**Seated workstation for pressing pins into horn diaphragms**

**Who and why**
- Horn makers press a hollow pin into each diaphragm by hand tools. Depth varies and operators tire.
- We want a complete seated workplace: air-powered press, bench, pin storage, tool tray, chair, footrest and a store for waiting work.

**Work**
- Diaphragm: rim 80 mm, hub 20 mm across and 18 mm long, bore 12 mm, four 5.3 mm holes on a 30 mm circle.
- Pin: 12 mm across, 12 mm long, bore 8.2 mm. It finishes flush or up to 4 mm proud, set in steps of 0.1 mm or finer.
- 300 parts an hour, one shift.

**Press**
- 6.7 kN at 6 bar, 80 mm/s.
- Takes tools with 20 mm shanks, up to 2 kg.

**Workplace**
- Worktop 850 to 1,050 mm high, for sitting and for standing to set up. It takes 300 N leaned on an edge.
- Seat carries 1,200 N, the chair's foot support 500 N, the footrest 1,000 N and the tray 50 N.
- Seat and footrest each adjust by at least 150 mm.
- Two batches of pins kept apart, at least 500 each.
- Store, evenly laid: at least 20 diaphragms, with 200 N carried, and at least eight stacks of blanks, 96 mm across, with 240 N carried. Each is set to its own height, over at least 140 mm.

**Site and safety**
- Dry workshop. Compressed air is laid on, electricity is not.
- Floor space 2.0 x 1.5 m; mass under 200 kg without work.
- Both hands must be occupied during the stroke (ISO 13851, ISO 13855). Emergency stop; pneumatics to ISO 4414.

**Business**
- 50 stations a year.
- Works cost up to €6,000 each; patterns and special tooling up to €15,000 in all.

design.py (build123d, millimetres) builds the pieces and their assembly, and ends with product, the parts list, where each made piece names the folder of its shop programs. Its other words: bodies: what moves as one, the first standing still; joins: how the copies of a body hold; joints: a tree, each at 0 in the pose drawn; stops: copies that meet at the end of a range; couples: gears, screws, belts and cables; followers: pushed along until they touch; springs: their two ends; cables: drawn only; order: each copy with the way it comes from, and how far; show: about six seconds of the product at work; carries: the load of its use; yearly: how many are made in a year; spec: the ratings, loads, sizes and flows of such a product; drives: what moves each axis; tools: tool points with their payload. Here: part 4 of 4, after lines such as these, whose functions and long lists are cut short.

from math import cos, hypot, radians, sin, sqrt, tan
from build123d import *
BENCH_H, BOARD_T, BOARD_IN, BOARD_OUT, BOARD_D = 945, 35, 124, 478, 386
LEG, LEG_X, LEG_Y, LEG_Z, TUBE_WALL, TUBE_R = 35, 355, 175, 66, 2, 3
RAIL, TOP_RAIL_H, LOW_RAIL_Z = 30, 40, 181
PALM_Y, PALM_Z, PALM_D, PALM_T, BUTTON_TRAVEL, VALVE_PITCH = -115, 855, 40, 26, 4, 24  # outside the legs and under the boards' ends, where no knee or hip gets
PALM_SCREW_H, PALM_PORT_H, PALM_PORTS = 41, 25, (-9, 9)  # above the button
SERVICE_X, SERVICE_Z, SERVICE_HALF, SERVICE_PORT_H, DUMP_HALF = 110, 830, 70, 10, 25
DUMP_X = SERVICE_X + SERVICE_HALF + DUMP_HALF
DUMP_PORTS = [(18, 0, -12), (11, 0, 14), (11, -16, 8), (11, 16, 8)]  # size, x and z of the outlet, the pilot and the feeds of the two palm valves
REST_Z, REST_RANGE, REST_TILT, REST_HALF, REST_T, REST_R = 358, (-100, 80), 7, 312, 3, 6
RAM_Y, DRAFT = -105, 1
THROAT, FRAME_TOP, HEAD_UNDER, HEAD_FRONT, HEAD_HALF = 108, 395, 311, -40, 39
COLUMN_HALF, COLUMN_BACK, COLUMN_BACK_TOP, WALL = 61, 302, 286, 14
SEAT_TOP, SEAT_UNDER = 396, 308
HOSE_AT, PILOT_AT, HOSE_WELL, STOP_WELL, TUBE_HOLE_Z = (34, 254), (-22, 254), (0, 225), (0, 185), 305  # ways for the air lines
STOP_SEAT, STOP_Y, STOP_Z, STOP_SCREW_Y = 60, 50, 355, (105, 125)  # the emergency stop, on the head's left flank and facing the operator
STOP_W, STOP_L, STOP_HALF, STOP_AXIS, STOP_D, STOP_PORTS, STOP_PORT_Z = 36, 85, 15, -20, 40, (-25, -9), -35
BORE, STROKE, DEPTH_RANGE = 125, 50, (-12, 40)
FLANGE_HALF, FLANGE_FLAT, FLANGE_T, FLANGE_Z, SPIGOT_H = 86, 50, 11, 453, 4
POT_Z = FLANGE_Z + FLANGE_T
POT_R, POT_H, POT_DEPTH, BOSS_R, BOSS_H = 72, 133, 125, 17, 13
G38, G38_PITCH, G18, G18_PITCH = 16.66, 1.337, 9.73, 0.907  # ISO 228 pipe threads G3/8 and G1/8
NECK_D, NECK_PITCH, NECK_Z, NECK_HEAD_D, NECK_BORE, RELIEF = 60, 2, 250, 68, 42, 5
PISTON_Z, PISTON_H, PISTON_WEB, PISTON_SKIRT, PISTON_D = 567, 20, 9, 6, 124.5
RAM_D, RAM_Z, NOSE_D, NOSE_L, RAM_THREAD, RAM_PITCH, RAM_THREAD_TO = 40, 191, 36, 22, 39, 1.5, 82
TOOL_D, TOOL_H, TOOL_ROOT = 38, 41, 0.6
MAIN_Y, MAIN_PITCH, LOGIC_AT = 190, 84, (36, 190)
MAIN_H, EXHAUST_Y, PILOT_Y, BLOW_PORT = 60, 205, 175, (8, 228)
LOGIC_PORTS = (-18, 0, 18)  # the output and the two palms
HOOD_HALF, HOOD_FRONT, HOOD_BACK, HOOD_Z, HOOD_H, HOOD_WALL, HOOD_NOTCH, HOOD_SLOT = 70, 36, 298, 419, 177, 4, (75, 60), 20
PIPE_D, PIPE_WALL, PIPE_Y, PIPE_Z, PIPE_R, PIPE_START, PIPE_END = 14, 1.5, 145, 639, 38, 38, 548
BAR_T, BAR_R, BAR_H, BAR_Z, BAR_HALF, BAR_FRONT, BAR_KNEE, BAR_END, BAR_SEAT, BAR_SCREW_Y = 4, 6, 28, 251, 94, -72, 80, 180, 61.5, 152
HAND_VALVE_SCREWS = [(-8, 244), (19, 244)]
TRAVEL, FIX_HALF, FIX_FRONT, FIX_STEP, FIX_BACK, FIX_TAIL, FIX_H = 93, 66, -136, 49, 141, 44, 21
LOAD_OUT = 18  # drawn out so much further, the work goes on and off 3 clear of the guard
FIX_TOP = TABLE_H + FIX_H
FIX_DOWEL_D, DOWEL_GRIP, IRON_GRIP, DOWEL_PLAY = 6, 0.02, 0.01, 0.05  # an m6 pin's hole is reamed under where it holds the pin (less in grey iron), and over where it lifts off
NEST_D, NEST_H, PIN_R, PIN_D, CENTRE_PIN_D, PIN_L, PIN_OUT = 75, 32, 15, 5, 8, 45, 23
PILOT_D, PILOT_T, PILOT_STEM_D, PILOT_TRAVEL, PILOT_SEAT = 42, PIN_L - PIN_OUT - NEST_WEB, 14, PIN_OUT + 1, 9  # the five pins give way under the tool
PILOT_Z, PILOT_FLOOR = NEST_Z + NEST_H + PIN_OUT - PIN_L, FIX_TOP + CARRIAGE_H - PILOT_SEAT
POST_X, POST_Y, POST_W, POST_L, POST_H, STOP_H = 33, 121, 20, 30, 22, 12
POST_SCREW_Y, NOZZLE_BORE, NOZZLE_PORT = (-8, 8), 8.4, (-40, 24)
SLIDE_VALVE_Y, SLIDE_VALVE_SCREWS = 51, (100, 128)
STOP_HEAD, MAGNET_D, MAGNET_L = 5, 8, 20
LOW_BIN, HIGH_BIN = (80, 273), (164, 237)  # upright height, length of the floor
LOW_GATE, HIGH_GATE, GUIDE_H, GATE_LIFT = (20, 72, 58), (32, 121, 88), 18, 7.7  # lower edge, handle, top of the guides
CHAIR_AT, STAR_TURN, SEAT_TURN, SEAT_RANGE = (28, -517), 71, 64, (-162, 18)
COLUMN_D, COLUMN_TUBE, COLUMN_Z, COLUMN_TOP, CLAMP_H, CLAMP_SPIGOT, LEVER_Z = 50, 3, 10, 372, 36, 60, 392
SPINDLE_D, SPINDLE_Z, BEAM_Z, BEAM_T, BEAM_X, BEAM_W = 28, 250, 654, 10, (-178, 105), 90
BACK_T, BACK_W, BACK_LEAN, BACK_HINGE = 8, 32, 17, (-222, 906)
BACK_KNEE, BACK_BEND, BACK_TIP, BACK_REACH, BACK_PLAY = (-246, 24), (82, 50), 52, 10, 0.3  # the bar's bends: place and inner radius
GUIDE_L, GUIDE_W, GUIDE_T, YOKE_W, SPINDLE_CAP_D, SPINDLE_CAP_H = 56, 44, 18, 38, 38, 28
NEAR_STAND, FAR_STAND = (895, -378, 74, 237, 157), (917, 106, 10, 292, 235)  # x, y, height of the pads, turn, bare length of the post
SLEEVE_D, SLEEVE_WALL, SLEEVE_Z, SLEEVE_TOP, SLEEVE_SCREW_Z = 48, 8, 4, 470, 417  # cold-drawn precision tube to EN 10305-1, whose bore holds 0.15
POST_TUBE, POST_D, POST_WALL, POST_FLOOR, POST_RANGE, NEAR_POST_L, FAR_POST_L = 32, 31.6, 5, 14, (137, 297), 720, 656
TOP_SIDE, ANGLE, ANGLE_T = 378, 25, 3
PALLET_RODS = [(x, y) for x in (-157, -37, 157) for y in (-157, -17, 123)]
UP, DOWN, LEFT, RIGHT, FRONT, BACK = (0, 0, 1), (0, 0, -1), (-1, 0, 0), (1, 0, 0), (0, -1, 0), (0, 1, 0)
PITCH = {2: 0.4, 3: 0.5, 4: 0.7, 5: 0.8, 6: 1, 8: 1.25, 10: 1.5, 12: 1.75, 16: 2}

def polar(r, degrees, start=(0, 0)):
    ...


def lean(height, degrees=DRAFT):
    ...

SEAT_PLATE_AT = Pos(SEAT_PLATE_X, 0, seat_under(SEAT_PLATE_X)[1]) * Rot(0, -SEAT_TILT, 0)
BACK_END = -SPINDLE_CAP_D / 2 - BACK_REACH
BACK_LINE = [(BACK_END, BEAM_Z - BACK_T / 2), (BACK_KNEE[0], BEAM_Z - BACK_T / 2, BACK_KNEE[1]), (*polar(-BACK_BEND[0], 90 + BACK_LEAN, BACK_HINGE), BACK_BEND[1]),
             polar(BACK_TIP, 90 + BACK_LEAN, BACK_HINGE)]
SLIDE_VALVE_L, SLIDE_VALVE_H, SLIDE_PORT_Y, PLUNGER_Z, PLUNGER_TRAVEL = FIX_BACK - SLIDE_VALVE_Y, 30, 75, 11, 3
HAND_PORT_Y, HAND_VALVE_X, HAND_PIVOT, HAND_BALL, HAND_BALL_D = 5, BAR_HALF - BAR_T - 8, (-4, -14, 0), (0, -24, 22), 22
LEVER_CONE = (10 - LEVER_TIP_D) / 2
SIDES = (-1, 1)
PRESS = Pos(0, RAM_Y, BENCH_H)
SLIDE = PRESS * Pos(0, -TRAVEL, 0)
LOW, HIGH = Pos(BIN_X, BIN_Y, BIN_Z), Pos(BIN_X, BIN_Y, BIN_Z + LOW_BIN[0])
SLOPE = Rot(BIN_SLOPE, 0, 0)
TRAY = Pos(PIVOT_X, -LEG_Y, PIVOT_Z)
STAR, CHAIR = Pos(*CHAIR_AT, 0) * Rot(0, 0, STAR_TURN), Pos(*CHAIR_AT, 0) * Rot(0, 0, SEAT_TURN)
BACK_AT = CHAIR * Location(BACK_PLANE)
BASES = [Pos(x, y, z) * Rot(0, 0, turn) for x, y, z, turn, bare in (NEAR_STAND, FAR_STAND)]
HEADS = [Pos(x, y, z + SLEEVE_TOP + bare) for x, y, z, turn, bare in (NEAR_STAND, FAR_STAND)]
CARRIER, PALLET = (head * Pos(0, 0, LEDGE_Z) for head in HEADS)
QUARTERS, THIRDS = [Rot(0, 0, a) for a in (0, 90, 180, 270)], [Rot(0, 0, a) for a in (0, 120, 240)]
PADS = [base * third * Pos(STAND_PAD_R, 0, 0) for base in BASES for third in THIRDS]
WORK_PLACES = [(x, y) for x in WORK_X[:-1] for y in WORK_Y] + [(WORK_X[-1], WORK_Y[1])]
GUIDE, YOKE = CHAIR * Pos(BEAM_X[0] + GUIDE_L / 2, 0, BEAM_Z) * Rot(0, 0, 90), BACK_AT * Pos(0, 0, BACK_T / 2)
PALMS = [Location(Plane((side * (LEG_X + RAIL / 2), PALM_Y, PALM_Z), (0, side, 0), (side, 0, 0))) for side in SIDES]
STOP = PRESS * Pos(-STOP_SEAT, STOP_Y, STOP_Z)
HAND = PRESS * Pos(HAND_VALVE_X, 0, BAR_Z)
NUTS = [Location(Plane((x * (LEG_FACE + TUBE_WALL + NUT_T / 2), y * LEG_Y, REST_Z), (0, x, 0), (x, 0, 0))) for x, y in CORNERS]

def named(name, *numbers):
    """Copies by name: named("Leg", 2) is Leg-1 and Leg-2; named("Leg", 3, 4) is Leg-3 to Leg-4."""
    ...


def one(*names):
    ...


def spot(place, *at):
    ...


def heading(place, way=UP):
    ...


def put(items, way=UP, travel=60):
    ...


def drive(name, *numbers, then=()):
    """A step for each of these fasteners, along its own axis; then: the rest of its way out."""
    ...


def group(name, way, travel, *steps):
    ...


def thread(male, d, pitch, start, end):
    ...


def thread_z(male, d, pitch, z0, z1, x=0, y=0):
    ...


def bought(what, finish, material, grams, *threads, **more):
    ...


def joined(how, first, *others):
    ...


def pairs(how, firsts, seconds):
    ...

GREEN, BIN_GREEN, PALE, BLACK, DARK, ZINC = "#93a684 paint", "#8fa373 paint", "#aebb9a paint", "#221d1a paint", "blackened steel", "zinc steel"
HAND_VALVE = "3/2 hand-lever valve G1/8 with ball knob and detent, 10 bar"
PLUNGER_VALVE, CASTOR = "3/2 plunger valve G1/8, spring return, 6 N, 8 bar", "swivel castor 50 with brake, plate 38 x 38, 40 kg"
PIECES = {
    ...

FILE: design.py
    "Slide magnet": bought(f"holding magnet {MAGNET_D} x {MAGNET_L} in a brass case, 22 N", "brass", "brass", 8),
    "Valve plunger": bought(PLUNGER_VALVE, "steel", "steel", 5),
    "Hand lever": bought(HAND_VALVE, "black plastic", "PA6", 10),
    "Hand valve": bought(HAND_VALVE, "#26221e paint", "aluminium", 80, *(thread_z(False, G18, G18_PITCH, side * BAR_H / 2, side * (BAR_H / 2 - 7), 0, HAND_PORT_Y) for side in SIDES),
                          *(thread(False, 4, 0.7, (8, y, z - BAR_Z), (-2, y, z - BAR_Z)) for y, z in HAND_VALVE_SCREWS)),
    "Banjo": bought("banjo fitting G1/8 for tube 6", "aluminium", "aluminium", 12, thread_z(True, G18, G18_PITCH, 0, -6)),
    "Elbow": bought("swivel elbow union G3/8 for pipe 14", "#8c9080 paint", "steel", 170, thread_z(True, G38, G38_PITCH, 0, -10)),
    "Breather": bought("sintered breather G1/8", "brass", "sintered bronze", 10, thread_z(True, G18, G18_PITCH, 0, -7)),
    "Grease nipple": bought("grease nipple DIN 71412 M6", ZINC, "steel", 4, thread_z(True, 6, 1, 0, -5)),
    "Piston seal": {"bought": "ORING 116x5", "material": "rubber NBR"},
    "Stub seal": {"bought": "ORING 20x2", "material": "rubber NBR"},
    "Guide band": bought("slit piston guide band 125 x 5.8 x 1.5", "brown plastic", "PTFE", 9, flexible=True),
    "Wiper": bought("rod wiper 40 x 46 x 5", "blue rubber", "TPU", 3),
    "Bumper": bought("urethane buffer ring 58 x 46 x 4, 90 Shore A", "black rubber", "TPU", 5),
    "Gate felt": bought("self-adhesive felt pad 16 x 7 x 1", "grey felt", "felt", 0.1),
    "Nut pad": bought("self-adhesive cellular rubber pad 14 x 30", "black rubber", "foam", 1),
    "Fixture dowel": {"bought": f"ISO2338 {FIX_DOWEL_D}x32"},
    "Nest pin": {"bought": f"ISO2338 {PIN_D}x{PIN_L}"},
    "Centre pin": {"bought": f"ISO2338 {CENTRE_PIN_D}x{PIN_L}"},
    "Head pin": {"bought": "ISO2338 5x10"},
    "Friction washer": {"bought": "NYLON M8"},
    "Towel holder": bought("push-in towel holder 40", "black plastic", "PVC", 25),
    "Ball knob": bought("ball knob 24 on a hexagon 13 with stud M8 x 40", "black plastic", "steel", 30, thread_z(True, 8, 1.25, 0, -40)),
    "Star knob": bought("star knob 50 with stud M8 x 18", "#3a3428 plastic", "steel", 50, thread_z(True, 8, 1.25, 0, 18)),
    "Hand wheel": bought("fluted hand wheel 48 with stud M8 x 12", "#2a241e plastic", "steel", 45, thread_z(True, 8, 1.25, 0, 12)),
    "Clamp lever": bought("clamp lever M10 x 23 with hardened cone point and ball 30", "black plastic", "steel", 60, thread(True, 10, 1.5, (LEVER_CONE, 0, 0), (23, 0, 0))),
    "Tube cap": bought("tube cap 30 x 30", "black plastic", "LDPE", 8),
    "Arm cap": bought("tube cap 30 x 20", "black plastic", "LDPE", 3),
    "Glide": bought("tube glide 30 x 30", "black plastic", "PA6", 14),
    "Tool clip": bought("tool clip 12", "white plastic", "PA6", 7),
    "Castor fork": bought(CASTOR, ZINC, "steel", 110),
    "Castor wheel": bought(CASTOR, "black plastic", "PA6", 40),
    "Rubber foot": {"bought": "FOOT 50x10"},
    "Diaphragm": bought("horn diaphragm with armature (the work)", DARK, "steel", 110, prop=True),
    "Blank stack": bought("stack of raw diaphragm blanks (in store)", DARK, "steel", 2600, prop=True),
    "Work pin": bought("hollow pin 12 x 8.2 x 12 (the work)", ZINC, "steel", 5, prop=True),
}

LEGS = ["Holder leg-1", "Leg-1", "Tray leg-1", "Leg-2"]  # in the order of CORNERS
RAILS = {"Front rail-1": (0, 2), "Back rail-1": (1, 3), "Side rail-1": (0, 1), "Side rail-2": (2, 3),
         "Long low rail-1": (0, 2), "Long low rail-2": (1, 3), "Short low rail-1": (0, 1), "Short low rail-2": (2, 3)}


def stand_top(k):
    return [("Near post-1", "Far post-1")[k - 1], *(f"{name}-{k}" for name in ("Head block", "Head bracket", "Head pin", "Head bolt", "Head nut", "Cross bar")),
            *named("Top screw", 2 * k - 1, 2 * k), *named("Top nut", 2 * k - 1, 2 * k), *named("Top angle", 4 * k - 3, 4 * k)]


BODIES = {
    "bench": ["C-frame-1"],
    "cylinder": [*one("Neck", "Wiper", "Cylinder base", "Breather", "Cylinder pot", "Return spring", "Valve plate", "Main valve", "Throttle", "Silencer", "Two-hand unit", "Rod eye", "Hood",
                      "Elbow", "Feed pipe"), "Grease nipple-2", *named("Ram bush", 2), *named("Hood pillar", 2), *named("Pot screw"), *named("Valve plate screw"), *named("Valve screw"), *named("Hood screw")],
    "scale ring": one("Scale ring"),
    "lock nut": ["Ring nut-1"],
    "clamp nut": ["Ring nut-2"],
    "ram": [*one("Ram", "Piston", "Piston seal", "Guide band", "Stub seal", "Bumper", "Piston nut", "Ram arm", "Pinch screw", "Guide rod", "Rod nut", "Stroke nut", "Buffer nut", "Tool", "Tool screw")],
    "slide": [*one("Slide key", "Carriage", "Slide magnet", "Slide handle", "Nest plate", "Nest", "Pilot spring"), *named("Key screw"), *named("Nest screw")],
    "pilots": [*one("Pilot plate", "Centre pin"), *named("Nest pin", 4)],
    "hand lever": one("Hand lever"),
    "plunger": one("Valve plunger"),
    "left palm": ["Palm button-1"],
    "right palm": ["Palm button-2"],
    "stop button": one("Stop button"),
    "tray": [*one("Tray hub", "Pivot bush", "Tray arm", "Tray riser", "Tray mount", "Tray board", "Tray band"), *named("Tool clip", 2), *named("Tray screw")],
    "footrest": [*one("Footrest pan", "Footrest mat"), *named("Footrest lug", 4), *named("Footrest spacer", 4), *named("Sliding nut", 4), *named("Nut pad", 4), *named("Ball knob", 2), *named("Footrest screw")],
    "chair head": one("Column head"),
    "seat": [*one("Spindle", "Spindle cap", "Seat beam", "Seat plate", "Seat", "Chair collar", "Foot arm", "Foot bar", "Arm cap", "Bar guide", "Hand wheel"), *named("Rear seat post", 2), *named("Front seat post", 2),
             *named("Seat strut", 2), *named("Shell screw", 4)],
    "seat lever": one("Clamp lever"),
    "back bar": one("Back bar"),
    "backrest": [*one("Backrest", "Back yoke", "Star knob"), *named("Back mount", 2), *named("Yoke screw"), *named("Shell screw", 5, 6)],
    "low gate": one("Low gate"),
    "high gate": one("High gate"),
    "near top": stand_top(1),
    "carrier": [*named("Carrier post", 4), *named("Carrier rail", 4), *named("Carrier handle", 2), "Carrier insert-1", *named("Diaphragm", len(WORK_PLACES))],
    "far top": [*stand_top(2), "Pallet-1", *named("Pallet rod", len(PALLET_RODS)), *named("Blank stack", len(PALLET_RODS))],
}

JOINS = [  # sheet on sheet in the bins is spot welded, wire is resistance welded, the guard has TIG and stud welds, the rest is MAG
    *([rail, LEGS[k], "weld"] for rail, ends in RAILS.items() for k in ends), *pairs("weld", named("Foot plug", 4), LEGS),
    *joined("weld", "Footrest pan-1", *named("Footrest lug", 4)), ["Footrest mat-1", "Footrest pan-1", "glue"],
    ["Holder loop-1", "Holder plate-1", "weld"], *joined("weld", "Holder cradle-1", "Holder loop-1", *named("Holder ring", 2)),
    ["Rod bush-1", "C-frame-1", "press"], ["Rod eye-1", "Valve plate-1", "press"], *joined("press", "Neck-1", "Wiper-1", *named("Ram bush", 2)),
    ["Bumper-1", "Buffer nut-1", "glue"], *joined("weld", "Guard bar-1", "Guard lug-1", *named("Guard stud", 4)), ["Slide magnet-1", "Carriage-1", "glue"], ["Ram arm-1", "Ram-1", "clamp"],
    *joined("crimp", "Feed pipe-1", "Elbow-1", "Throttle-1"),  # cutting rings under union nuts, which can be undone
    *joined("press", "C-frame-1", *named("Fixture dowel", 2)), *joined("press", "Pilot plate-1", "Centre pin-1", *named("Nest pin", 4)),
    *joined("press", "Low bin-1", *named("Bin nut", 4)), *joined("press", "Low bin cover-1", *named("Bin nut", 5, 6)),
    *joined("weld", "Low bin-1", "Low bin cover-1", *named("Gate guide", 2)), *joined("weld", "High bin-1", "High bin cover-1", *named("Gate guide", 3, 4)),
    *pairs("glue", named("Gate felt", 4) + named("Nut pad", 4), named("Gate guide", 4) + named("Sliding nut", 4)),
    *pairs("rests", named("Work pin", 6), 3 * ["Low bin-1"] + 3 * ["High bin-1"]),
    *pairs("weld", one("Tray hub", "Tray arm", "Tray riser"), one("Tray arm", "Tray riser", "Tray mount")), ["Pivot bush-1", "Tray hub-1", "press"], ["Tray band-1", "Tray board-1", "glue"],
    *joined("weld", "Chair hub-1", "Chair column-1", *named("Star arm", 4)), *pairs("weld", named("Star end", 4), named("Star arm", 4)),
    ["Swivel bush-1", "Chair column-1", "press"], *joined("weld", "Seat plate-1", *named("Rear seat post", 2), *named("Front seat post", 2)),
    *pairs("press", named("Tube cap", 4) + named("Glide", 4), 2 * named("Star end", 4)), ["Arm cap-1", "Foot arm-1", "press"],  # they grip by ribs, drawn smooth
    *joined("weld", "Seat beam-1", "Spindle cap-1", "Bar guide-1", *named("Rear seat post", 2), *named("Front seat post", 2), *named("Seat strut", 2)), ["Spindle-1", "Spindle cap-1", "weld"],
    *joined("weld", "Chair collar-1", "Foot arm-1", *named("Seat strut", 2)), ["Foot bar-1", "Foot arm-1", "weld"],
    *joined("weld", "Stand sleeve-1", *named("Stand fin", 3)), *joined("weld", "Stand sleeve-2", *named("Stand fin", 4, 6)), *pairs("weld", named("Stand pad", 6), named("Stand fin", 6)),
    *pairs("glue", named("Rubber foot", 3), named("Stand pad", 4, 6)), *pairs("press", named("Head pin", 2), named("Head block", 2)),
    *([f"Top angle-{n + k + 1}", f"Top angle-{n + (k + 1) % 4 + 1}", "weld"] for n in (0, 4) for k in range(4)),
    *([f"Cross bar-{n + 1}", f"Top angle-{4 * n + k}", "weld"] for n in (0, 1) for k in (1, 3)),
    *([f"Carrier rail-{k + 1}", f"Carrier post-{(k + n) % 4 + 1}", "weld"] for k in range(4) for n in (0, 1)), *pairs("weld", named("Carrier handle", 2), ["Carrier rail-1", "Carrier rail-3"]),
    *joined("rests", "Carrier insert-1", *named("Carrier rail", 4)),
    *([work, "Carrier insert-1", "rests"] for work in named("Diaphragm", len(WORK_PLACES))),
    *joined("rests", "Pallet-1", *named("Top angle", 5, 8)), *([stack, "Pallet-1", "rests"] for stack in named("Blank stack", len(PALLET_RODS))),
]


def slide(name, on_body, moves, at, axis, reach, **more):
    return {"name": name, "type": "slide", "on": on_body, "moves": moves, "at": at, "axis": list(axis), "range": list(reach), **more}


def stops(joint, reach, *meeting):
    return [{"joint": joint, "at": at, "between": between} for at, between in zip(reach, meeting)]


TURNS = [-360 * depth / NECK_PITCH for depth in DEPTH_RANGE[::-1]]
LOOSE = dict(zip(("clamp nut", "lock nut"), TURNS))  # as far as the setting needs, which then ends at them; their thread runs on further
BACK_TURN = Vector(*BACK_LINE[2][:2]).sub(Vector(*BACK_LINE[1][:2])).get_angle(Vector(*polar(1, 90 + BACK_LEAN)))
BACK_LOW = YOKE_W / 2 - BACK_BEND[0] + lean(BACK_BEND[1] + BACK_T / 2, BACK_TURN / 2) - sqrt(2 * BACK_BEND[1] * BACK_PLAY)  # the yoke meets the bar's bend
NEAR_RANGE, FAR_RANGE = ([bare - stand[4] for bare in POST_RANGE] for stand in (NEAR_STAND, FAR_STAND))
JOINTS = [
    *({"name": name, "type": "screw", "on": "cylinder", "moves": name, "at": spot(PRESS, 0, 0, SEAT_TOP), "axis": UP, "pitch": NECK_PITCH, "range": sorted((0, turns))}
      for name, turns in LOOSE.items()),
    # With both nuts backed off, turning the scale ring on its seat sets the depth. As it stands, the tool lands on the work's hub, 15 down, with the pin flush; on an empty nest, 27 down.
    # Raised by 35 to 40, the piston lands on the neck first, and the pin is left 0 to 5 proud.
    {"name": "setting", "type": "hinge", "on": "bench", "moves": "scale ring", "at": spot(PRESS, 0, 0, SEAT_TOP), "axis": UP, "range": TURNS, "after": LOOSE},
    slide("depth", "bench", "cylinder", spot(PRESS, 0, 0, SEAT_TOP), UP, DEPTH_RANGE, after=LOOSE),
    # The stroke nuts, drawn locked at the longest stroke, run up the ram to shorten it to 27
    slide("ram", "cylinder", "ram", spot(PRESS, 0, 0, SEAT_TOP), DOWN, (0, STROKE)),
    # Pushed home, the magnet holds the slide on the stop screw with 22 N against the 6 N of the valve's plunger, so both hands are free.
    slide("slide", "bench", "slide", spot(SLIDE, 0, 0, FIX_TOP), BACK, (-LOAD_OUT, TRAVEL)),
    slide("pilots", "slide", "pilots", spot(SLIDE, 0, 0, PILOT_Z), DOWN, (0, PILOT_TRAVEL)),
    slide("plunger", "bench", "plunger", spot(PRESS, 0, SLIDE_VALVE_Y, FIX_TOP + PLUNGER_Z), BACK, (0, PLUNGER_TRAVEL)),
    # The palm buttons spring back, the stop button latches and the hand lever has a detent, each inside its valve
    *(slide(name, "bench", name, spot(place, 0, 0, PALM_T), heading(place, DOWN), (0, BUTTON_TRAVEL), holds_by="hand") for name, place in zip(("left palm", "right palm"), PALMS)),
    slide("stop button", "bench", "stop button", spot(STOP, STOP_AXIS, 0, 0), BACK, (0, BUTTON_TRAVEL), holds_by="hand"),
    {"name": "hand lever", "type": "hinge", "on": "bench", "moves": "hand lever", "at": spot(HAND, *HAND_PIVOT), "axis": RIGHT, "range": [0, 68], "holds_by": ["Hand lever-1", "Hand valve-1"]},
    {"name": "tray", "type": "hinge", "on": "bench", "moves": "tray", "at": spot(TRAY, 0, 0, 0), "axis": UP, "range": [-45, 45], "holds_by": ["Friction washer-1", "Tray hub-1"]},
    slide("footrest", "bench", "footrest", [0, 0, REST_Z], UP, REST_RANGE, holds_by=["Sliding nut-3", "Tray leg-1"]),
    {"name": "swivel", "type": "hinge", "on": "bench", "moves": "chair head", "at": spot(CHAIR, 0, 0, COLUMN_TOP), "axis": UP, "after": {"tray": 45}},  # all round, with the tray swung aside
    {"name": "seat lever", "type": "screw", "on": "chair head", "moves": "seat lever", "at": spot(CHAIR, 0, 0, LEVER_Z), "axis": heading(CHAIR, RIGHT), "pitch": PITCH[10], "range": [0, 12 * 360], "comes_out": True},
    slide("seat", "chair head", "seat", spot(CHAIR, 0, 0, LEVER_Z), UP, SEAT_RANGE, after={"seat lever": 720}, holds_by=["Clamp lever-1", "Spindle-1"]),
    slide("back reach", "seat", "back bar", spot(GUIDE, 0, 0, -BACK_T / 2), heading(CHAIR, RIGHT), (BEAM_X[0] - BACK_END - 2, BACK_REACH), holds_by=["Hand wheel-1", "Back bar-1"], comes_out=True),
    slide("back height", "back bar", "backrest", spot(BACK_AT, 0, 0, 0), heading(BACK_AT, BACK), (BACK_LOW, BACK_TIP + YOKE_W / 2 + 2), holds_by=["Star knob-1", "Back bar-1"], comes_out=True),
    slide("low gate", "bench", "low gate", spot(LOW, 0, 0, LOW_GATE[2]), UP, (0, GATE_LIFT), holds_by=["Gate felt-1", "Low gate-1"]),
    slide("high gate", "bench", "high gate", spot(HIGH, 0, 0, HIGH_GATE[2]), UP, (0, HIGH_BIN[0] - HIGH_GATE[0]), holds_by=["Gate felt-3", "High gate-1"], comes_out=True),
    slide("near stand", "bench", "near top", spot(BASES[0], 0, 0, SLEEVE_TOP), UP, NEAR_RANGE, holds_by=["Stand screw-1", "Near post-1"]),
    slide("carrier", "near top", "carrier", spot(CARRIER, 0, 0, 0), UP, (0, 2 * ANGLE), loose=True),
    slide("far stand", "bench", "far top", spot(BASES[1], 0, 0, SLEEVE_TOP), UP, FAR_RANGE, holds_by=["Stand screw-2", "Far post-1"]),
]

STOPS = [
    *stops("setting", TURNS, ["Ring nut-2", "C-frame-1"], ["Scale ring-1", "Ring nut-1"]),
    *stops("ram", (0, STROKE), ["Bumper-1", "Neck-1"], ["Piston-1", "Neck-1"]),
    *stops("slide", (-LOAD_OUT, TRAVEL), ["Slide key-1", "Fixture base-1"], ["Carriage-1", "Stop screw-1"]),
    *stops("pilots", (0, PILOT_TRAVEL), ["Pilot plate-1", "Nest-1"], ["Pilot plate-1", "Carriage-1"]),
    *stops("low gate", (0, GATE_LIFT), ["Low gate-1", "Gate guide-1"], ["Low gate-1", "High bin-1"]),
    *stops("tray", (-45, 45), *[["Tray hub-1", "Tray clevis-1"]] * 2),
    *stops("footrest", REST_RANGE, *[["Ball knob-2", "Tray leg-1"]] * 2),
    *stops("seat", SEAT_RANGE, *[["Spindle-1", "Clamp lever-1"]] * 2),
    *stops("back reach", [BACK_REACH], ["Back bar-1", "Spindle cap-1"]),
    *stops("back height", [BACK_LOW], ["Back yoke-1", "Back bar-1"]),
    *stops("near stand", NEAR_RANGE, *[["Near post-1", "Stand screw-1"]] * 2),
    *stops("far stand", FAR_RANGE, *[["Far post-1", "Stand screw-2"]] * 2),
]


def gate_steps(name, first):
    guides = [put(f"Gate guide-{k}", way, 20) for k, way in enumerate((LEFT, RIGHT), first)]
    return [*guides, put(named("Gate felt", first, first + 1), UP, 25), put(f"{name} gate-1", UP, 110)]


def stand_steps(k):
    base, head, pads = BASES[k - 1], HEADS[k - 1], range(3 * k - 2, 3 * k + 1)
    feet = [step for n in pads for step in ([put([f"Castor fork-{n}", f"Castor wheel-{n}"], DOWN, 30), *drive("Castor screw", 4 * n - 3, 4 * n)] if k == 1 else [put(f"Rubber foot-{n - 3}", DOWN, 20)])]
    return [
        *group(f"stand foot {k}", UP, 100, put(f"Stand sleeve-{k}"), *(put(f"Stand fin-{n}", heading(PADS[n - 1], RIGHT), 30) for n in pads), put([f"Stand pad-{n}" for n in pads], DOWN, 30), *feet),
        put(stand_top(k)[0], UP, 560), *drive("Stand screw", k, k), put(f"Head block-{k}", UP, 70), put(f"Head pin-{k}", FRONT, 20), put(f"Head bracket-{k}", FRONT, 80),
        *drive("Head bolt", k, k), *drive("Head nut", k, k),
        *group(f"stand frame {k}", UP, 60, put(f"Cross bar-{k}"), *(put(angle, UP, 40) for angle in named("Top angle", 4 * k - 3, 4 * k))), *drive("Top screw", 2 * k - 1, 2 * k),
        *({"put": [top_nut], "path": [[0, 0, -9], [0, 60, 0]]} for top_nut in named("Top nut", 2 * k - 1, 2 * k)),
    ]


ORDER = [
    *group("bench frame", UP, 100, put(LEGS), put(named("Foot plug", 4), DOWN, 30), *(put(rail, UP, 50) for rail in RAILS),
           *(put(f"Foot nut-{k}", DOWN, 20) for k in range(1, 5)), *drive("Levelling foot")),
    *(step for k, place in enumerate(NUTS, 1) for step in group(f"sliding nut {k}", UP, 600, put(f"Sliding nut-{k}"), put(f"Nut pad-{k}", heading(place), 10))),
    put("Tray clevis-1", LEFT, 30), *drive("Clevis screw", then=[[40, 0, 0]]),
    *group("footrest", FRONT, 450, put("Footrest pan-1"), put(named("Footrest lug", 2), LEFT, 20), put(named("Footrest lug", 3, 4), RIGHT, 20), put("Footrest mat-1", UP, 40)),
    put(named("Footrest spacer", 4), UP, 60), put("Ball knob-1", RIGHT, 50), put("Ball knob-2", LEFT, 50), *drive("Footrest screw", then=[[0, 0, -60], [0, 300, 0]]),
    put("Left board-1"), put("Right board-1"), *drive("Board screw", then=[[0, 0, -60]]),
    put("Side apron-1", LEFT), put("Side apron-2", RIGHT), put("Back apron-1", BACK), *drive("Apron screw", 4, then=[[0, 0, -30], [0, -500, 0]]),
    *drive("Apron screw", 5, 6, then=[[60, 0, 0], [0, -500, 0]]), *drive("Apron screw", 7, 8, then=[[-60, 0, 0], [0, -500, 0]]),
    *(put([f"Palm valve-{k}", f"Palm button-{k}"], heading(place), 30) for k, place in enumerate(PALMS, 1)), *drive("Valve fixing"),
    put(named("Grommet", 2), RIGHT, 10), put(named("Grommet", 3, 4), LEFT, 10),
    put("Service unit-1", BACK), put("Dump valve-1", BACK), put("Towel holder-1", FRONT),
    *group("bottle holder", LEFT, 40, put("Holder plate-1"), put("Holder loop-1", LEFT, 20), put("Holder cradle-1", DOWN, 20), put("Holder ring-2", LEFT, 100), put("Holder ring-1", LEFT, 100)),
    *drive("Fitting screw"), put(named("Support bar", 2)),
    *group("press frame", UP, 100, put("C-frame-1"), put("Rod bush-1", UP, 35), put("Type plate-1", FRONT, 20), *drive("Plate screw"),
           put(["Stop valve-1", "Stop button-1"], LEFT, 20), *drive("Stop valve screw"),
           *group("fixture", FRONT, 300, put("Fixture base-1"),
                  *group("carriage", UP, 40, put("Carriage-1"), put("Slide magnet-1", BACK, 25), put("Slide handle-1", LEFT, 20)), put("Slide key-1", DOWN, 30), *drive("Key screw"),
                  put("Nest plate-1", UP, 20), put("Pilot spring-1", UP, 40), *group("pilots", UP, 40, put("Pilot plate-1"), put([*named("Nest pin", 4), "Centre pin-1"], UP, 15)),
                  put("Nest-1", UP, 90), *drive("Nest screw"),
                  put(one("Stop post", "Nozzle post"), UP, 30), put(["Slide valve-1", "Valve plunger-1"], UP, 40), *drive("Post screw"),
                  put("Stop nut-1", UP, 30), put("Stop screw-1", FRONT, 40), put("Blow nozzle-1", FRONT, 45), *drive("Nozzle nut"), put("Banjo-1", UP, 20), put("Grease nipple-1", FRONT, 15)),
           put(named("Fixture dowel", 2), DOWN, 60), *drive("Fixture screw")),
    *drive("Press screw", then=[[0, 0, -70], [0, -600, 0]]),
    *group("cylinder", UP, 340, put("Neck-1"), put("Ram bush-2", UP, 50), put("Ram bush-1", DOWN, 85), put("Wiper-1", DOWN, 45), put("Cylinder base-1", DOWN, 230), put("Breather-1", DOWN, 15),
           put("Ring nut-1", DOWN, 185), put("Scale ring-1", DOWN, 170), put("Grease nipple-2", LEFT, 15), put("Ram-1", DOWN, 350), {"put": ["Stub seal-1"], "in_place": "opened"}, put("Return spring-1", UP, 130),
           *group("piston", UP, 35, put("Piston-1"), {"put": ["Piston seal-1"], "in_place": "opened"}, {"put": ["Guide band-1"], "in_place": "opened"}),
           *drive("Piston nut"), *group("buffer", DOWN, 62, put("Buffer nut-1"), put("Bumper-1", UP, 10)), put("Stroke nut-1", DOWN, 45),  # they hold the spring while the pot is closed or opened
           put("Cylinder pot-1", UP, 140), *drive("Pot screw"),
           *group("valve plate", DOWN, 15, put("Valve plate-1"), put("Rod eye-1", DOWN, 30), put(named("Hood pillar", 2), UP, 20), put("Main valve-1", UP, 20),
                  put("Two-hand unit-1", UP, 20), *drive("Valve screw"), put("Throttle-1", UP, 20), put("Silencer-1", UP, 20)),
           *drive("Valve plate screw")),
    {"put": ["Ring nut-2"], "path": [[0, 0, -121], [0, -200, 0]]},
    {"put": ["Ram arm-1"], "path": [[0, 0, -25], [0, -250, 0]]}, put("Guide rod-1", UP, 420), *drive("Rod nut"), *drive("Pinch screw"),
    {"put": ["Tool-1"], "path": [[0, 0, -40], [200, 0, 0]]}, *drive("Tool screw"),
    *group("pipe", UP, 70, put("Feed pipe-1"), put("Elbow-1", FRONT, 30)), put("Hood-1", BACK, 280), *drive("Hood screw"),
    *group("guard", FRONT, 300, put("Guard bar-1"), put("Guard lug-1", UP, 10), put(named("Guard stud", 4), BACK, 10), put("Guard-1", BACK, 20), put("Guard strip-1", BACK, 20), *drive("Guard nut"), *drive("Level screw"),
           put(["Hand valve-1", "Hand lever-1"], LEFT, 30), *drive("Hand valve screw"), put("Banjo-2", UP, 15), put("Banjo-3", DOWN, 15)),
    *drive("Bar screw"),
    *group("bins", UP, 60, *group("low bin", UP, 20, put("Low bin-1"), put(named("Bin nut", 4), heading(SLOPE), 10),
                                  *group("low cover", UP, 200, put("Low bin cover-1"), put(named("Bin nut", 5, 6), heading(SLOPE, DOWN), 10)), *gate_steps("Low", 1)),
           put(named("Bin foot", 2), DOWN, 30), *drive("Bin screw", 4), *drive("Bin stop"),
           *group("high bin", UP, 40, put("High bin-1"), put("High bin cover-1", UP, 200), *gate_steps("High", 3)), *drive("Bin screw", 5, 6)),
    *drive("Bin foot screw"), {"put": named("Work pin", 6), "path": [[0, 0, 4], [0, -60, 16]]},
    *group("tray", FRONT, 260, put("Tray hub-1"), put("Tray arm-1", FRONT, 20), put("Tray riser-1", UP, 30), put("Tray mount-1", UP, 30), put("Pivot bush-1", DOWN, 30), put("Tray board-1", UP, 30),
           put("Tray band-1", FRONT, 300), put(named("Tool clip", 2), DOWN, 20), *drive("Tray screw")),
    put(named("Friction washer", 2), LEFT, 50), *drive("Pivot bolt"), *drive("Pivot nut", then=[[-60, 0, 0], [0, -400, 0]]),
    *group("chair", FRONT, 100, put("Chair hub-1"), *(put(f"{name}-{k + 1}", heading(STAR * QUARTERS[k], RIGHT), 20) for name in ("Star arm", "Star end") for k in range(4)), put("Chair column-1", UP, 70),
           put("Swivel bush-1", UP, 50), put("Column head-1", UP, 70), *drive("Keeper screw"),
           *group("seat frame", UP, 180, put("Seat beam-1"), put(named("Rear seat post", 2) + named("Front seat post", 2), UP, 20), put("Seat plate-1", heading(CHAIR * SEAT_PLATE_AT), 20), put("Spindle cap-1", DOWN, 20), put("Spindle-1", DOWN, 40),
                  put(named("Seat strut", 2), DOWN, 20), put("Bar guide-1", DOWN, 20), put("Chair collar-1", DOWN, 90), put("Foot arm-1", heading(CHAIR, RIGHT), 20), put("Foot bar-1", heading(CHAIR, BACK), 180)),
           put("Clamp lever-1", heading(CHAIR, RIGHT), 25), put(named("Tube cap", 4), UP, 20), put(named("Glide", 4), DOWN, 20), put("Arm cap-1", heading(CHAIR, RIGHT), 15), put("Seat-1", UP, 40), *drive("Shell screw", 4),
           put("Back bar-1", heading(CHAIR, LEFT), 170), put("Hand wheel-1", DOWN, 20),
           *group("backrest", heading(BACK_AT, BACK), 200, put("Back yoke-1"), put(named("Back mount", 2), heading(BACK_AT), 20), *drive("Yoke screw"), put("Backrest-1", heading(BACK_AT), 20),
                  *drive("Shell screw", 5, 6)),
           put("Star knob-1", heading(BACK_AT, DOWN), 20)),
    *stand_steps(1),
    *group("carrier", UP, 60, put(named("Carrier post", 4)), *(put(rail, UP, 70) for rail in named("Carrier rail", 4)), put("Carrier handle-1", FRONT, 20), put("Carrier handle-2", BACK, 20)),
    put("Carrier insert-1", UP, 70), put(named("Diaphragm", len(WORK_PLACES)), UP, 90),
    *stand_steps(2),
    *group("pallet", UP, 40, put("Pallet-1"), put(named("Pallet rod", len(PALLET_RODS)), UP, 30)), put(named("Blank stack", len(PALLET_RODS)), UP, 190),
]


def line(d, finish, *points):
    """A tube through (body, point, direction); points in press coordinates."""
    return {"d": d, "finish": finish, "through": [[body, spot(PRESS, *at), list(way)] for body, at, way in points]}


def bench(x, y, z):
    """A point of the bench, in press coordinates."""
    return x, y - RAM_Y, z - BENCH_H


B, C, CLEAR = "bench", "cylinder", "#e6ead2 plastic"
LOGIC_TOP = FLANGE_Z + 76


def palm_way(side, port):
    """From a palm valve's outlet (0) or inlet (1) inward through the side rail."""
    return [(B, bench(side * x, PALM_Y + PALM_PORTS[port], PALM_Z + PALM_PORT_H), (-side, 0, 0)) for x in (LEG_X + RAIL / 2 - 10, LEG_X - RAIL)]


def backward(points):
    return [(body, at, tuple(-v for v in way)) for body, at, way in reversed(points)]


def dump_port(port):
    d, x, z = DUMP_PORTS[port]
    return B, bench(DUMP_X + x, LEG_Y + 5, SERVICE_Z + z), FRONT


def stop_way(port, *points):
    """From under the bench up through the foot, forward along the throat and up the left of the head to the emergency stop."""
    x = STOP_WELL[0] + (-3.5, 3.5)[port]
    return [(B, bench(x, STOP_WELL[1] + RAM_Y, 900), UP), (B, (x, STOP_WELL[1], 40), UP), *((B, at, way) for at, way in points),
            (B, (STOP_PORTS[port] - STOP_SEAT, STOP_Y, STOP_Z + STOP_PORT_Z), BACK)]


def logic_port(port):
    return C, (LOGIC_AT[0], LOGIC_AT[1] + LOGIC_PORTS[port], LOGIC_TOP), DOWN


def riser(x, y):
    """The way of a pilot tube from under the bench up into the column."""
    return [(B, bench(x, HOSE_WELL[1] + RAM_Y + y, 880), UP), (B, (x, HOSE_WELL[1] + y, 40), UP)]


def pilot_way(turn):
    """The way of one of the three pilot tubes from the column up into the hood."""
    return [(body, (*polar(3.7, turn, PILOT_AT), z), UP) for body, z in ((B, 350), (B, FRAME_TOP + 5), (C, FLANGE_Z - 14), (C, FLANGE_Z + MAIN_H + 5))]


def palm_line(side):
    """From a palm valve up through the column, out of its back and up into the hood."""
    return line(6, CLEAR, *palm_way(side, 0), (B, bench(150 * side, -50, 868), (-0.7 * side, 0.7, 0)), (B, bench(30 * side - 20, 75, 835), (-0.3 * side, 0.95, 0)),
                *riser(-7, 6 * side), (B, (6 * side, 245, 255), UP), (B, (3.2 * side, COLUMN_BACK_TOP - 12, TUBE_HOLE_Z), BACK), (B, (3.2 * side, COLUMN_BACK, TUBE_HOLE_Z), BACK),
                (B, (18 * side, 353 + 20 * side, 365), UP), (C, (12 * side, 290, HOOD_Z - 5), (0, -0.1, 1)), (C, (14 * side, 289.5, FLANGE_Z), UP), (C, (14 * side, 288, 520), UP),
                (C, (24, 250, 560 - 8 * side), (0.3, -0.95, 0)), logic_port(1 + (side > 0)))


# Supply: 3 to 6 bar air, about 4.3 l of free air a stroke
#   blue hose -> service unit (lock-out, filter, regulator, gauge, lubricator) -> dump valve -> hose 12 -> main valve -> throttle -> feed pipe -> cylinder; exhaust by the silencer
#   service unit -> emergency-stop valve -> pilot of the dump valve: struck, it shuts off and vents all that follows, the cylinder too, whatever the main valve does
#   dump valve -> both palm valves -> two-hand unit -> slide valve -> hand valve -> pilot of the main valve
#   The ram goes down while both palms are held with the slide home; with any of these valves shut the main valve vents the cylinder and the spring lifts the ram.
#   At each return a tap on the main valve's exhaust feeds the nozzle, which blows the slide's way clean.
#   The lines that rise into the hood slide in the frame's holes when the depth is set; their slack lies in the column
CABLES = [
    # supply -> service unit
    line(16, "#4a3f86 rubber", (B, bench(-700, 420, 9), RIGHT), (B, bench(-520, 300, 150), (0.5, -0.2, 0.8)), (B, bench(-383, 230, 378), (0.58, 0, 0.8)), (B, bench(-179, 226, 662), (0.58, 0, 0.8)),
         (B, bench(SERVICE_X - 88, LEG_Y + RAIL / 2 + 29, SERVICE_Z), RIGHT)),
    # dump valve -> main valve
    line(12, "#b8bcb0 plastic", dump_port(0), (B, bench(140, 120, 815), LEFT), (B, bench(65, 120, 820), LEFT), (B, bench(4, HOSE_WELL[1] + RAM_Y, 885), UP), (B, (4, HOSE_WELL[1], 40), UP),
         (B, (*HOSE_AT, 340), UP), (B, (*HOSE_AT, FRAME_TOP + 5), UP), (C, (*HOSE_AT, FLANGE_Z + 12), UP)),
    # service unit -> emergency stop -> dump valve
    line(6, CLEAR, (B, bench(SERVICE_X, LEG_Y + 5, SERVICE_Z + SERVICE_PORT_H), FRONT), (B, bench(45, 92, 852), (-0.9, -0.3, 0.1)),
         *stop_way(0, ((-20, 160, 112), (-0.4, -0.8, 0.4)), ((-22, 100, 120), FRONT), ((-46, 40, 114), (-0.5, -0.85, 0)), ((-64, -20, 160), (-0.2, -0.5, 0.85)), ((-74, -36, 250), UP),
                   ((-80, -10, 306), (-0.2, 0.8, 0.55)))),
    line(6, CLEAR, dump_port(1), (B, bench(120, 82, 856), LEFT), (B, bench(45, 80, 862), LEFT),
         *stop_way(1, ((-10, 170, 125), (-0.3, -0.5, 0.8)), ((-36, 112, 180), (-0.3, -0.8, 0.5)), ((-54, 40, 228), (-0.2, -0.75, 0.6)), ((-62, 6, 280), UP), ((-67, 20, 312), (-0.1, 0.8, 0.6)))),
    # dump valve -> palm valves -> two-hand unit
    line(6, CLEAR, dump_port(2), (B, bench(150, 40, 878), (-0.6, -0.75, 0.2)), (B, bench(0, -20, 892), LEFT), (B, bench(-200, -75, 888), (-0.9, -0.4, 0)), *backward(palm_way(-1, 1))),
    line(6, CLEAR, dump_port(3), (B, bench(240, 0, 875), FRONT), *backward(palm_way(1, 1))),
    *(palm_line(side) for side in SIDES),
    # two-hand unit -> slide valve
    line(6, CLEAR, (B, (0, SLIDE_VALVE_Y + SLIDE_VALVE_L + 10, FIX_TOP + SLIDE_VALVE_H / 2), BACK), (B, (-24, 205, 130), (0, 0.3, 1)), *pilot_way(160), (C, (-27, 215, 578), FRONT),
         (C, (10, 178, 575), (0.9, -0.3, -0.2)), logic_port(0)),
    # slide valve -> hand valve, under the lowest place of the ram's arm
    line(6, CLEAR, (B, (0, SLIDE_VALVE_Y + SLIDE_PORT_Y - 23, FIX_TOP + SLIDE_VALVE_H + 7), FRONT), (B, (16, 66, 98), (0.7, -0.7, 0.1)), (B, (58, 22, 130), (0.45, -0.7, 0.55)),
         (B, (72, -36, 190), (0.1, -0.3, 1)), (B, (HAND_VALVE_X, HAND_PORT_Y - 23, BAR_Z - BAR_H / 2 - 7), BACK)),
    # hand valve -> pilot of the main valve
    line(6, CLEAR, (B, (HAND_VALVE_X, HAND_PORT_Y + 23, BAR_Z + BAR_H / 2 + 7), BACK), (B, (72, 68, 262), (-0.4, 0.6, -0.7)), (B, (36, 104, 232), (-0.3, 0.9, 0)), (B, (20, 175, 255), (-0.3, 0.7, 0.6)),
         *pilot_way(-80), (C, (-20, 208, 560), (0.1, -1, 0)), (C, (0, PILOT_Y, FLANGE_Z + MAIN_H + 12), DOWN)),
    # blow nozzle <- exhaust of the main valve
    line(6, CLEAR, (B, (-POST_X, POST_Y - POST_L / 2 + NOZZLE_PORT[0], FIX_TOP + STOP_H + NOZZLE_PORT[1]), UP), (B, (-38, 125, 165), (0, 0.7, 0.7)), (B, (-32, 220, 250), (0, 0.5, 0.8)),
         *pilot_way(40), (C, (-6, 243, 548), (0.7, -0.7, 0)), (C, (*BLOW_PORT, FLANGE_Z + MAIN_H + 12), DOWN)),
]

product = {
    "name": "Seated pin-pressing workstation",
    "yearly": 50,
    "pieces": PIECES,
    "bodies": BODIES,
    "joins": JOINS,
    "joints": JOINTS,
    "stops": STOPS,
    "couples": [{"follows": "depth", "drive": "setting", "ratio": -NECK_PITCH / 360, "between": ["Neck-1", "Scale ring-1"]}],
    "followers": [{"joint": "plunger", "between": ["Valve plunger-1", "Carriage-1"], "toward": -1}, {"joint": "pilots", "between": ["Centre pin-1", "Tool-1"], "toward": -1}],
    "springs": [{"copy": "Return spring-1", "from": ["cylinder", spot(PRESS, 0, 0, POT_Z + SPIGOT_H)], "to": ["ram", spot(PRESS, 0, 0, PISTON_Z)]},
                {"copy": "Pilot spring-1", "from": ["slide", spot(SLIDE, 0, 0, PILOT_FLOOR)], "to": ["pilots", spot(SLIDE, 0, 0, PILOT_Z)]}],
    # 6 bar on the 125 bore is 7360 N; the spring takes 290 N at the top and 490 N at the bottom, the seals about 100 N.
    "drives": [{"joint": "ram", "by": ["Cylinder pot-1", "Piston-1"], "rated": 6700, "peak": 6950, "speed": 80}],
    "tools": [{"on": "Tool-1", "at": spot(PRESS, 0, 0, RAM_Z - TOOL_H), "payload_kg": 2}],
    "cables": CABLES,
    "order": ORDER,
    "show": [
        {"move": {"tray": -20, "slide": -LOAD_OUT, "swivel": -20}, "seconds": 0.8},
        {"move": {"slide": TRAVEL, "swivel": 15}, "seconds": 1},
        {"move": {"left palm": BUTTON_TRAVEL, "right palm": BUTTON_TRAVEL}, "seconds": 0.2},
        {"move": {"ram": 26}, "seconds": 0.7},
        {"move": {"left palm": 0, "right palm": 0, "ram": 0}, "seconds": 0.7},
        {"move": {"slide": -LOAD_OUT}, "seconds": 1},
        {"move": {"tray": 25, "swivel": -20}, "seconds": 0.9},
        {"move": {"tray": 0, "slide": 0, "swivel": 0}, "seconds": 0.6},
    ],
    "carries": [{"on": ["Seat-1"], "newtons": 1200}, {"on": ["Footrest mat-1"], "newtons": 1000}, {"on": ["Tray board-1"], "newtons": 50},
                {"on": ["Carrier insert-1"], "newtons": 200}, {"on": ["Pallet-1"], "newtons": 240}],
    "spec": {"grams": 176000,
             "loads": [{"in": "Cylinder pot-1", "bar": 6}],
             "flows": [{"of": "air", "bar": 6, "in": spot(PRESS, 0, PIPE_Y, FLANGE_Z + MAIN_H - 6), "out": spot(PRESS, 0, 0, POT_Z + POT_DEPTH - 1), "bore": 9}]},
}
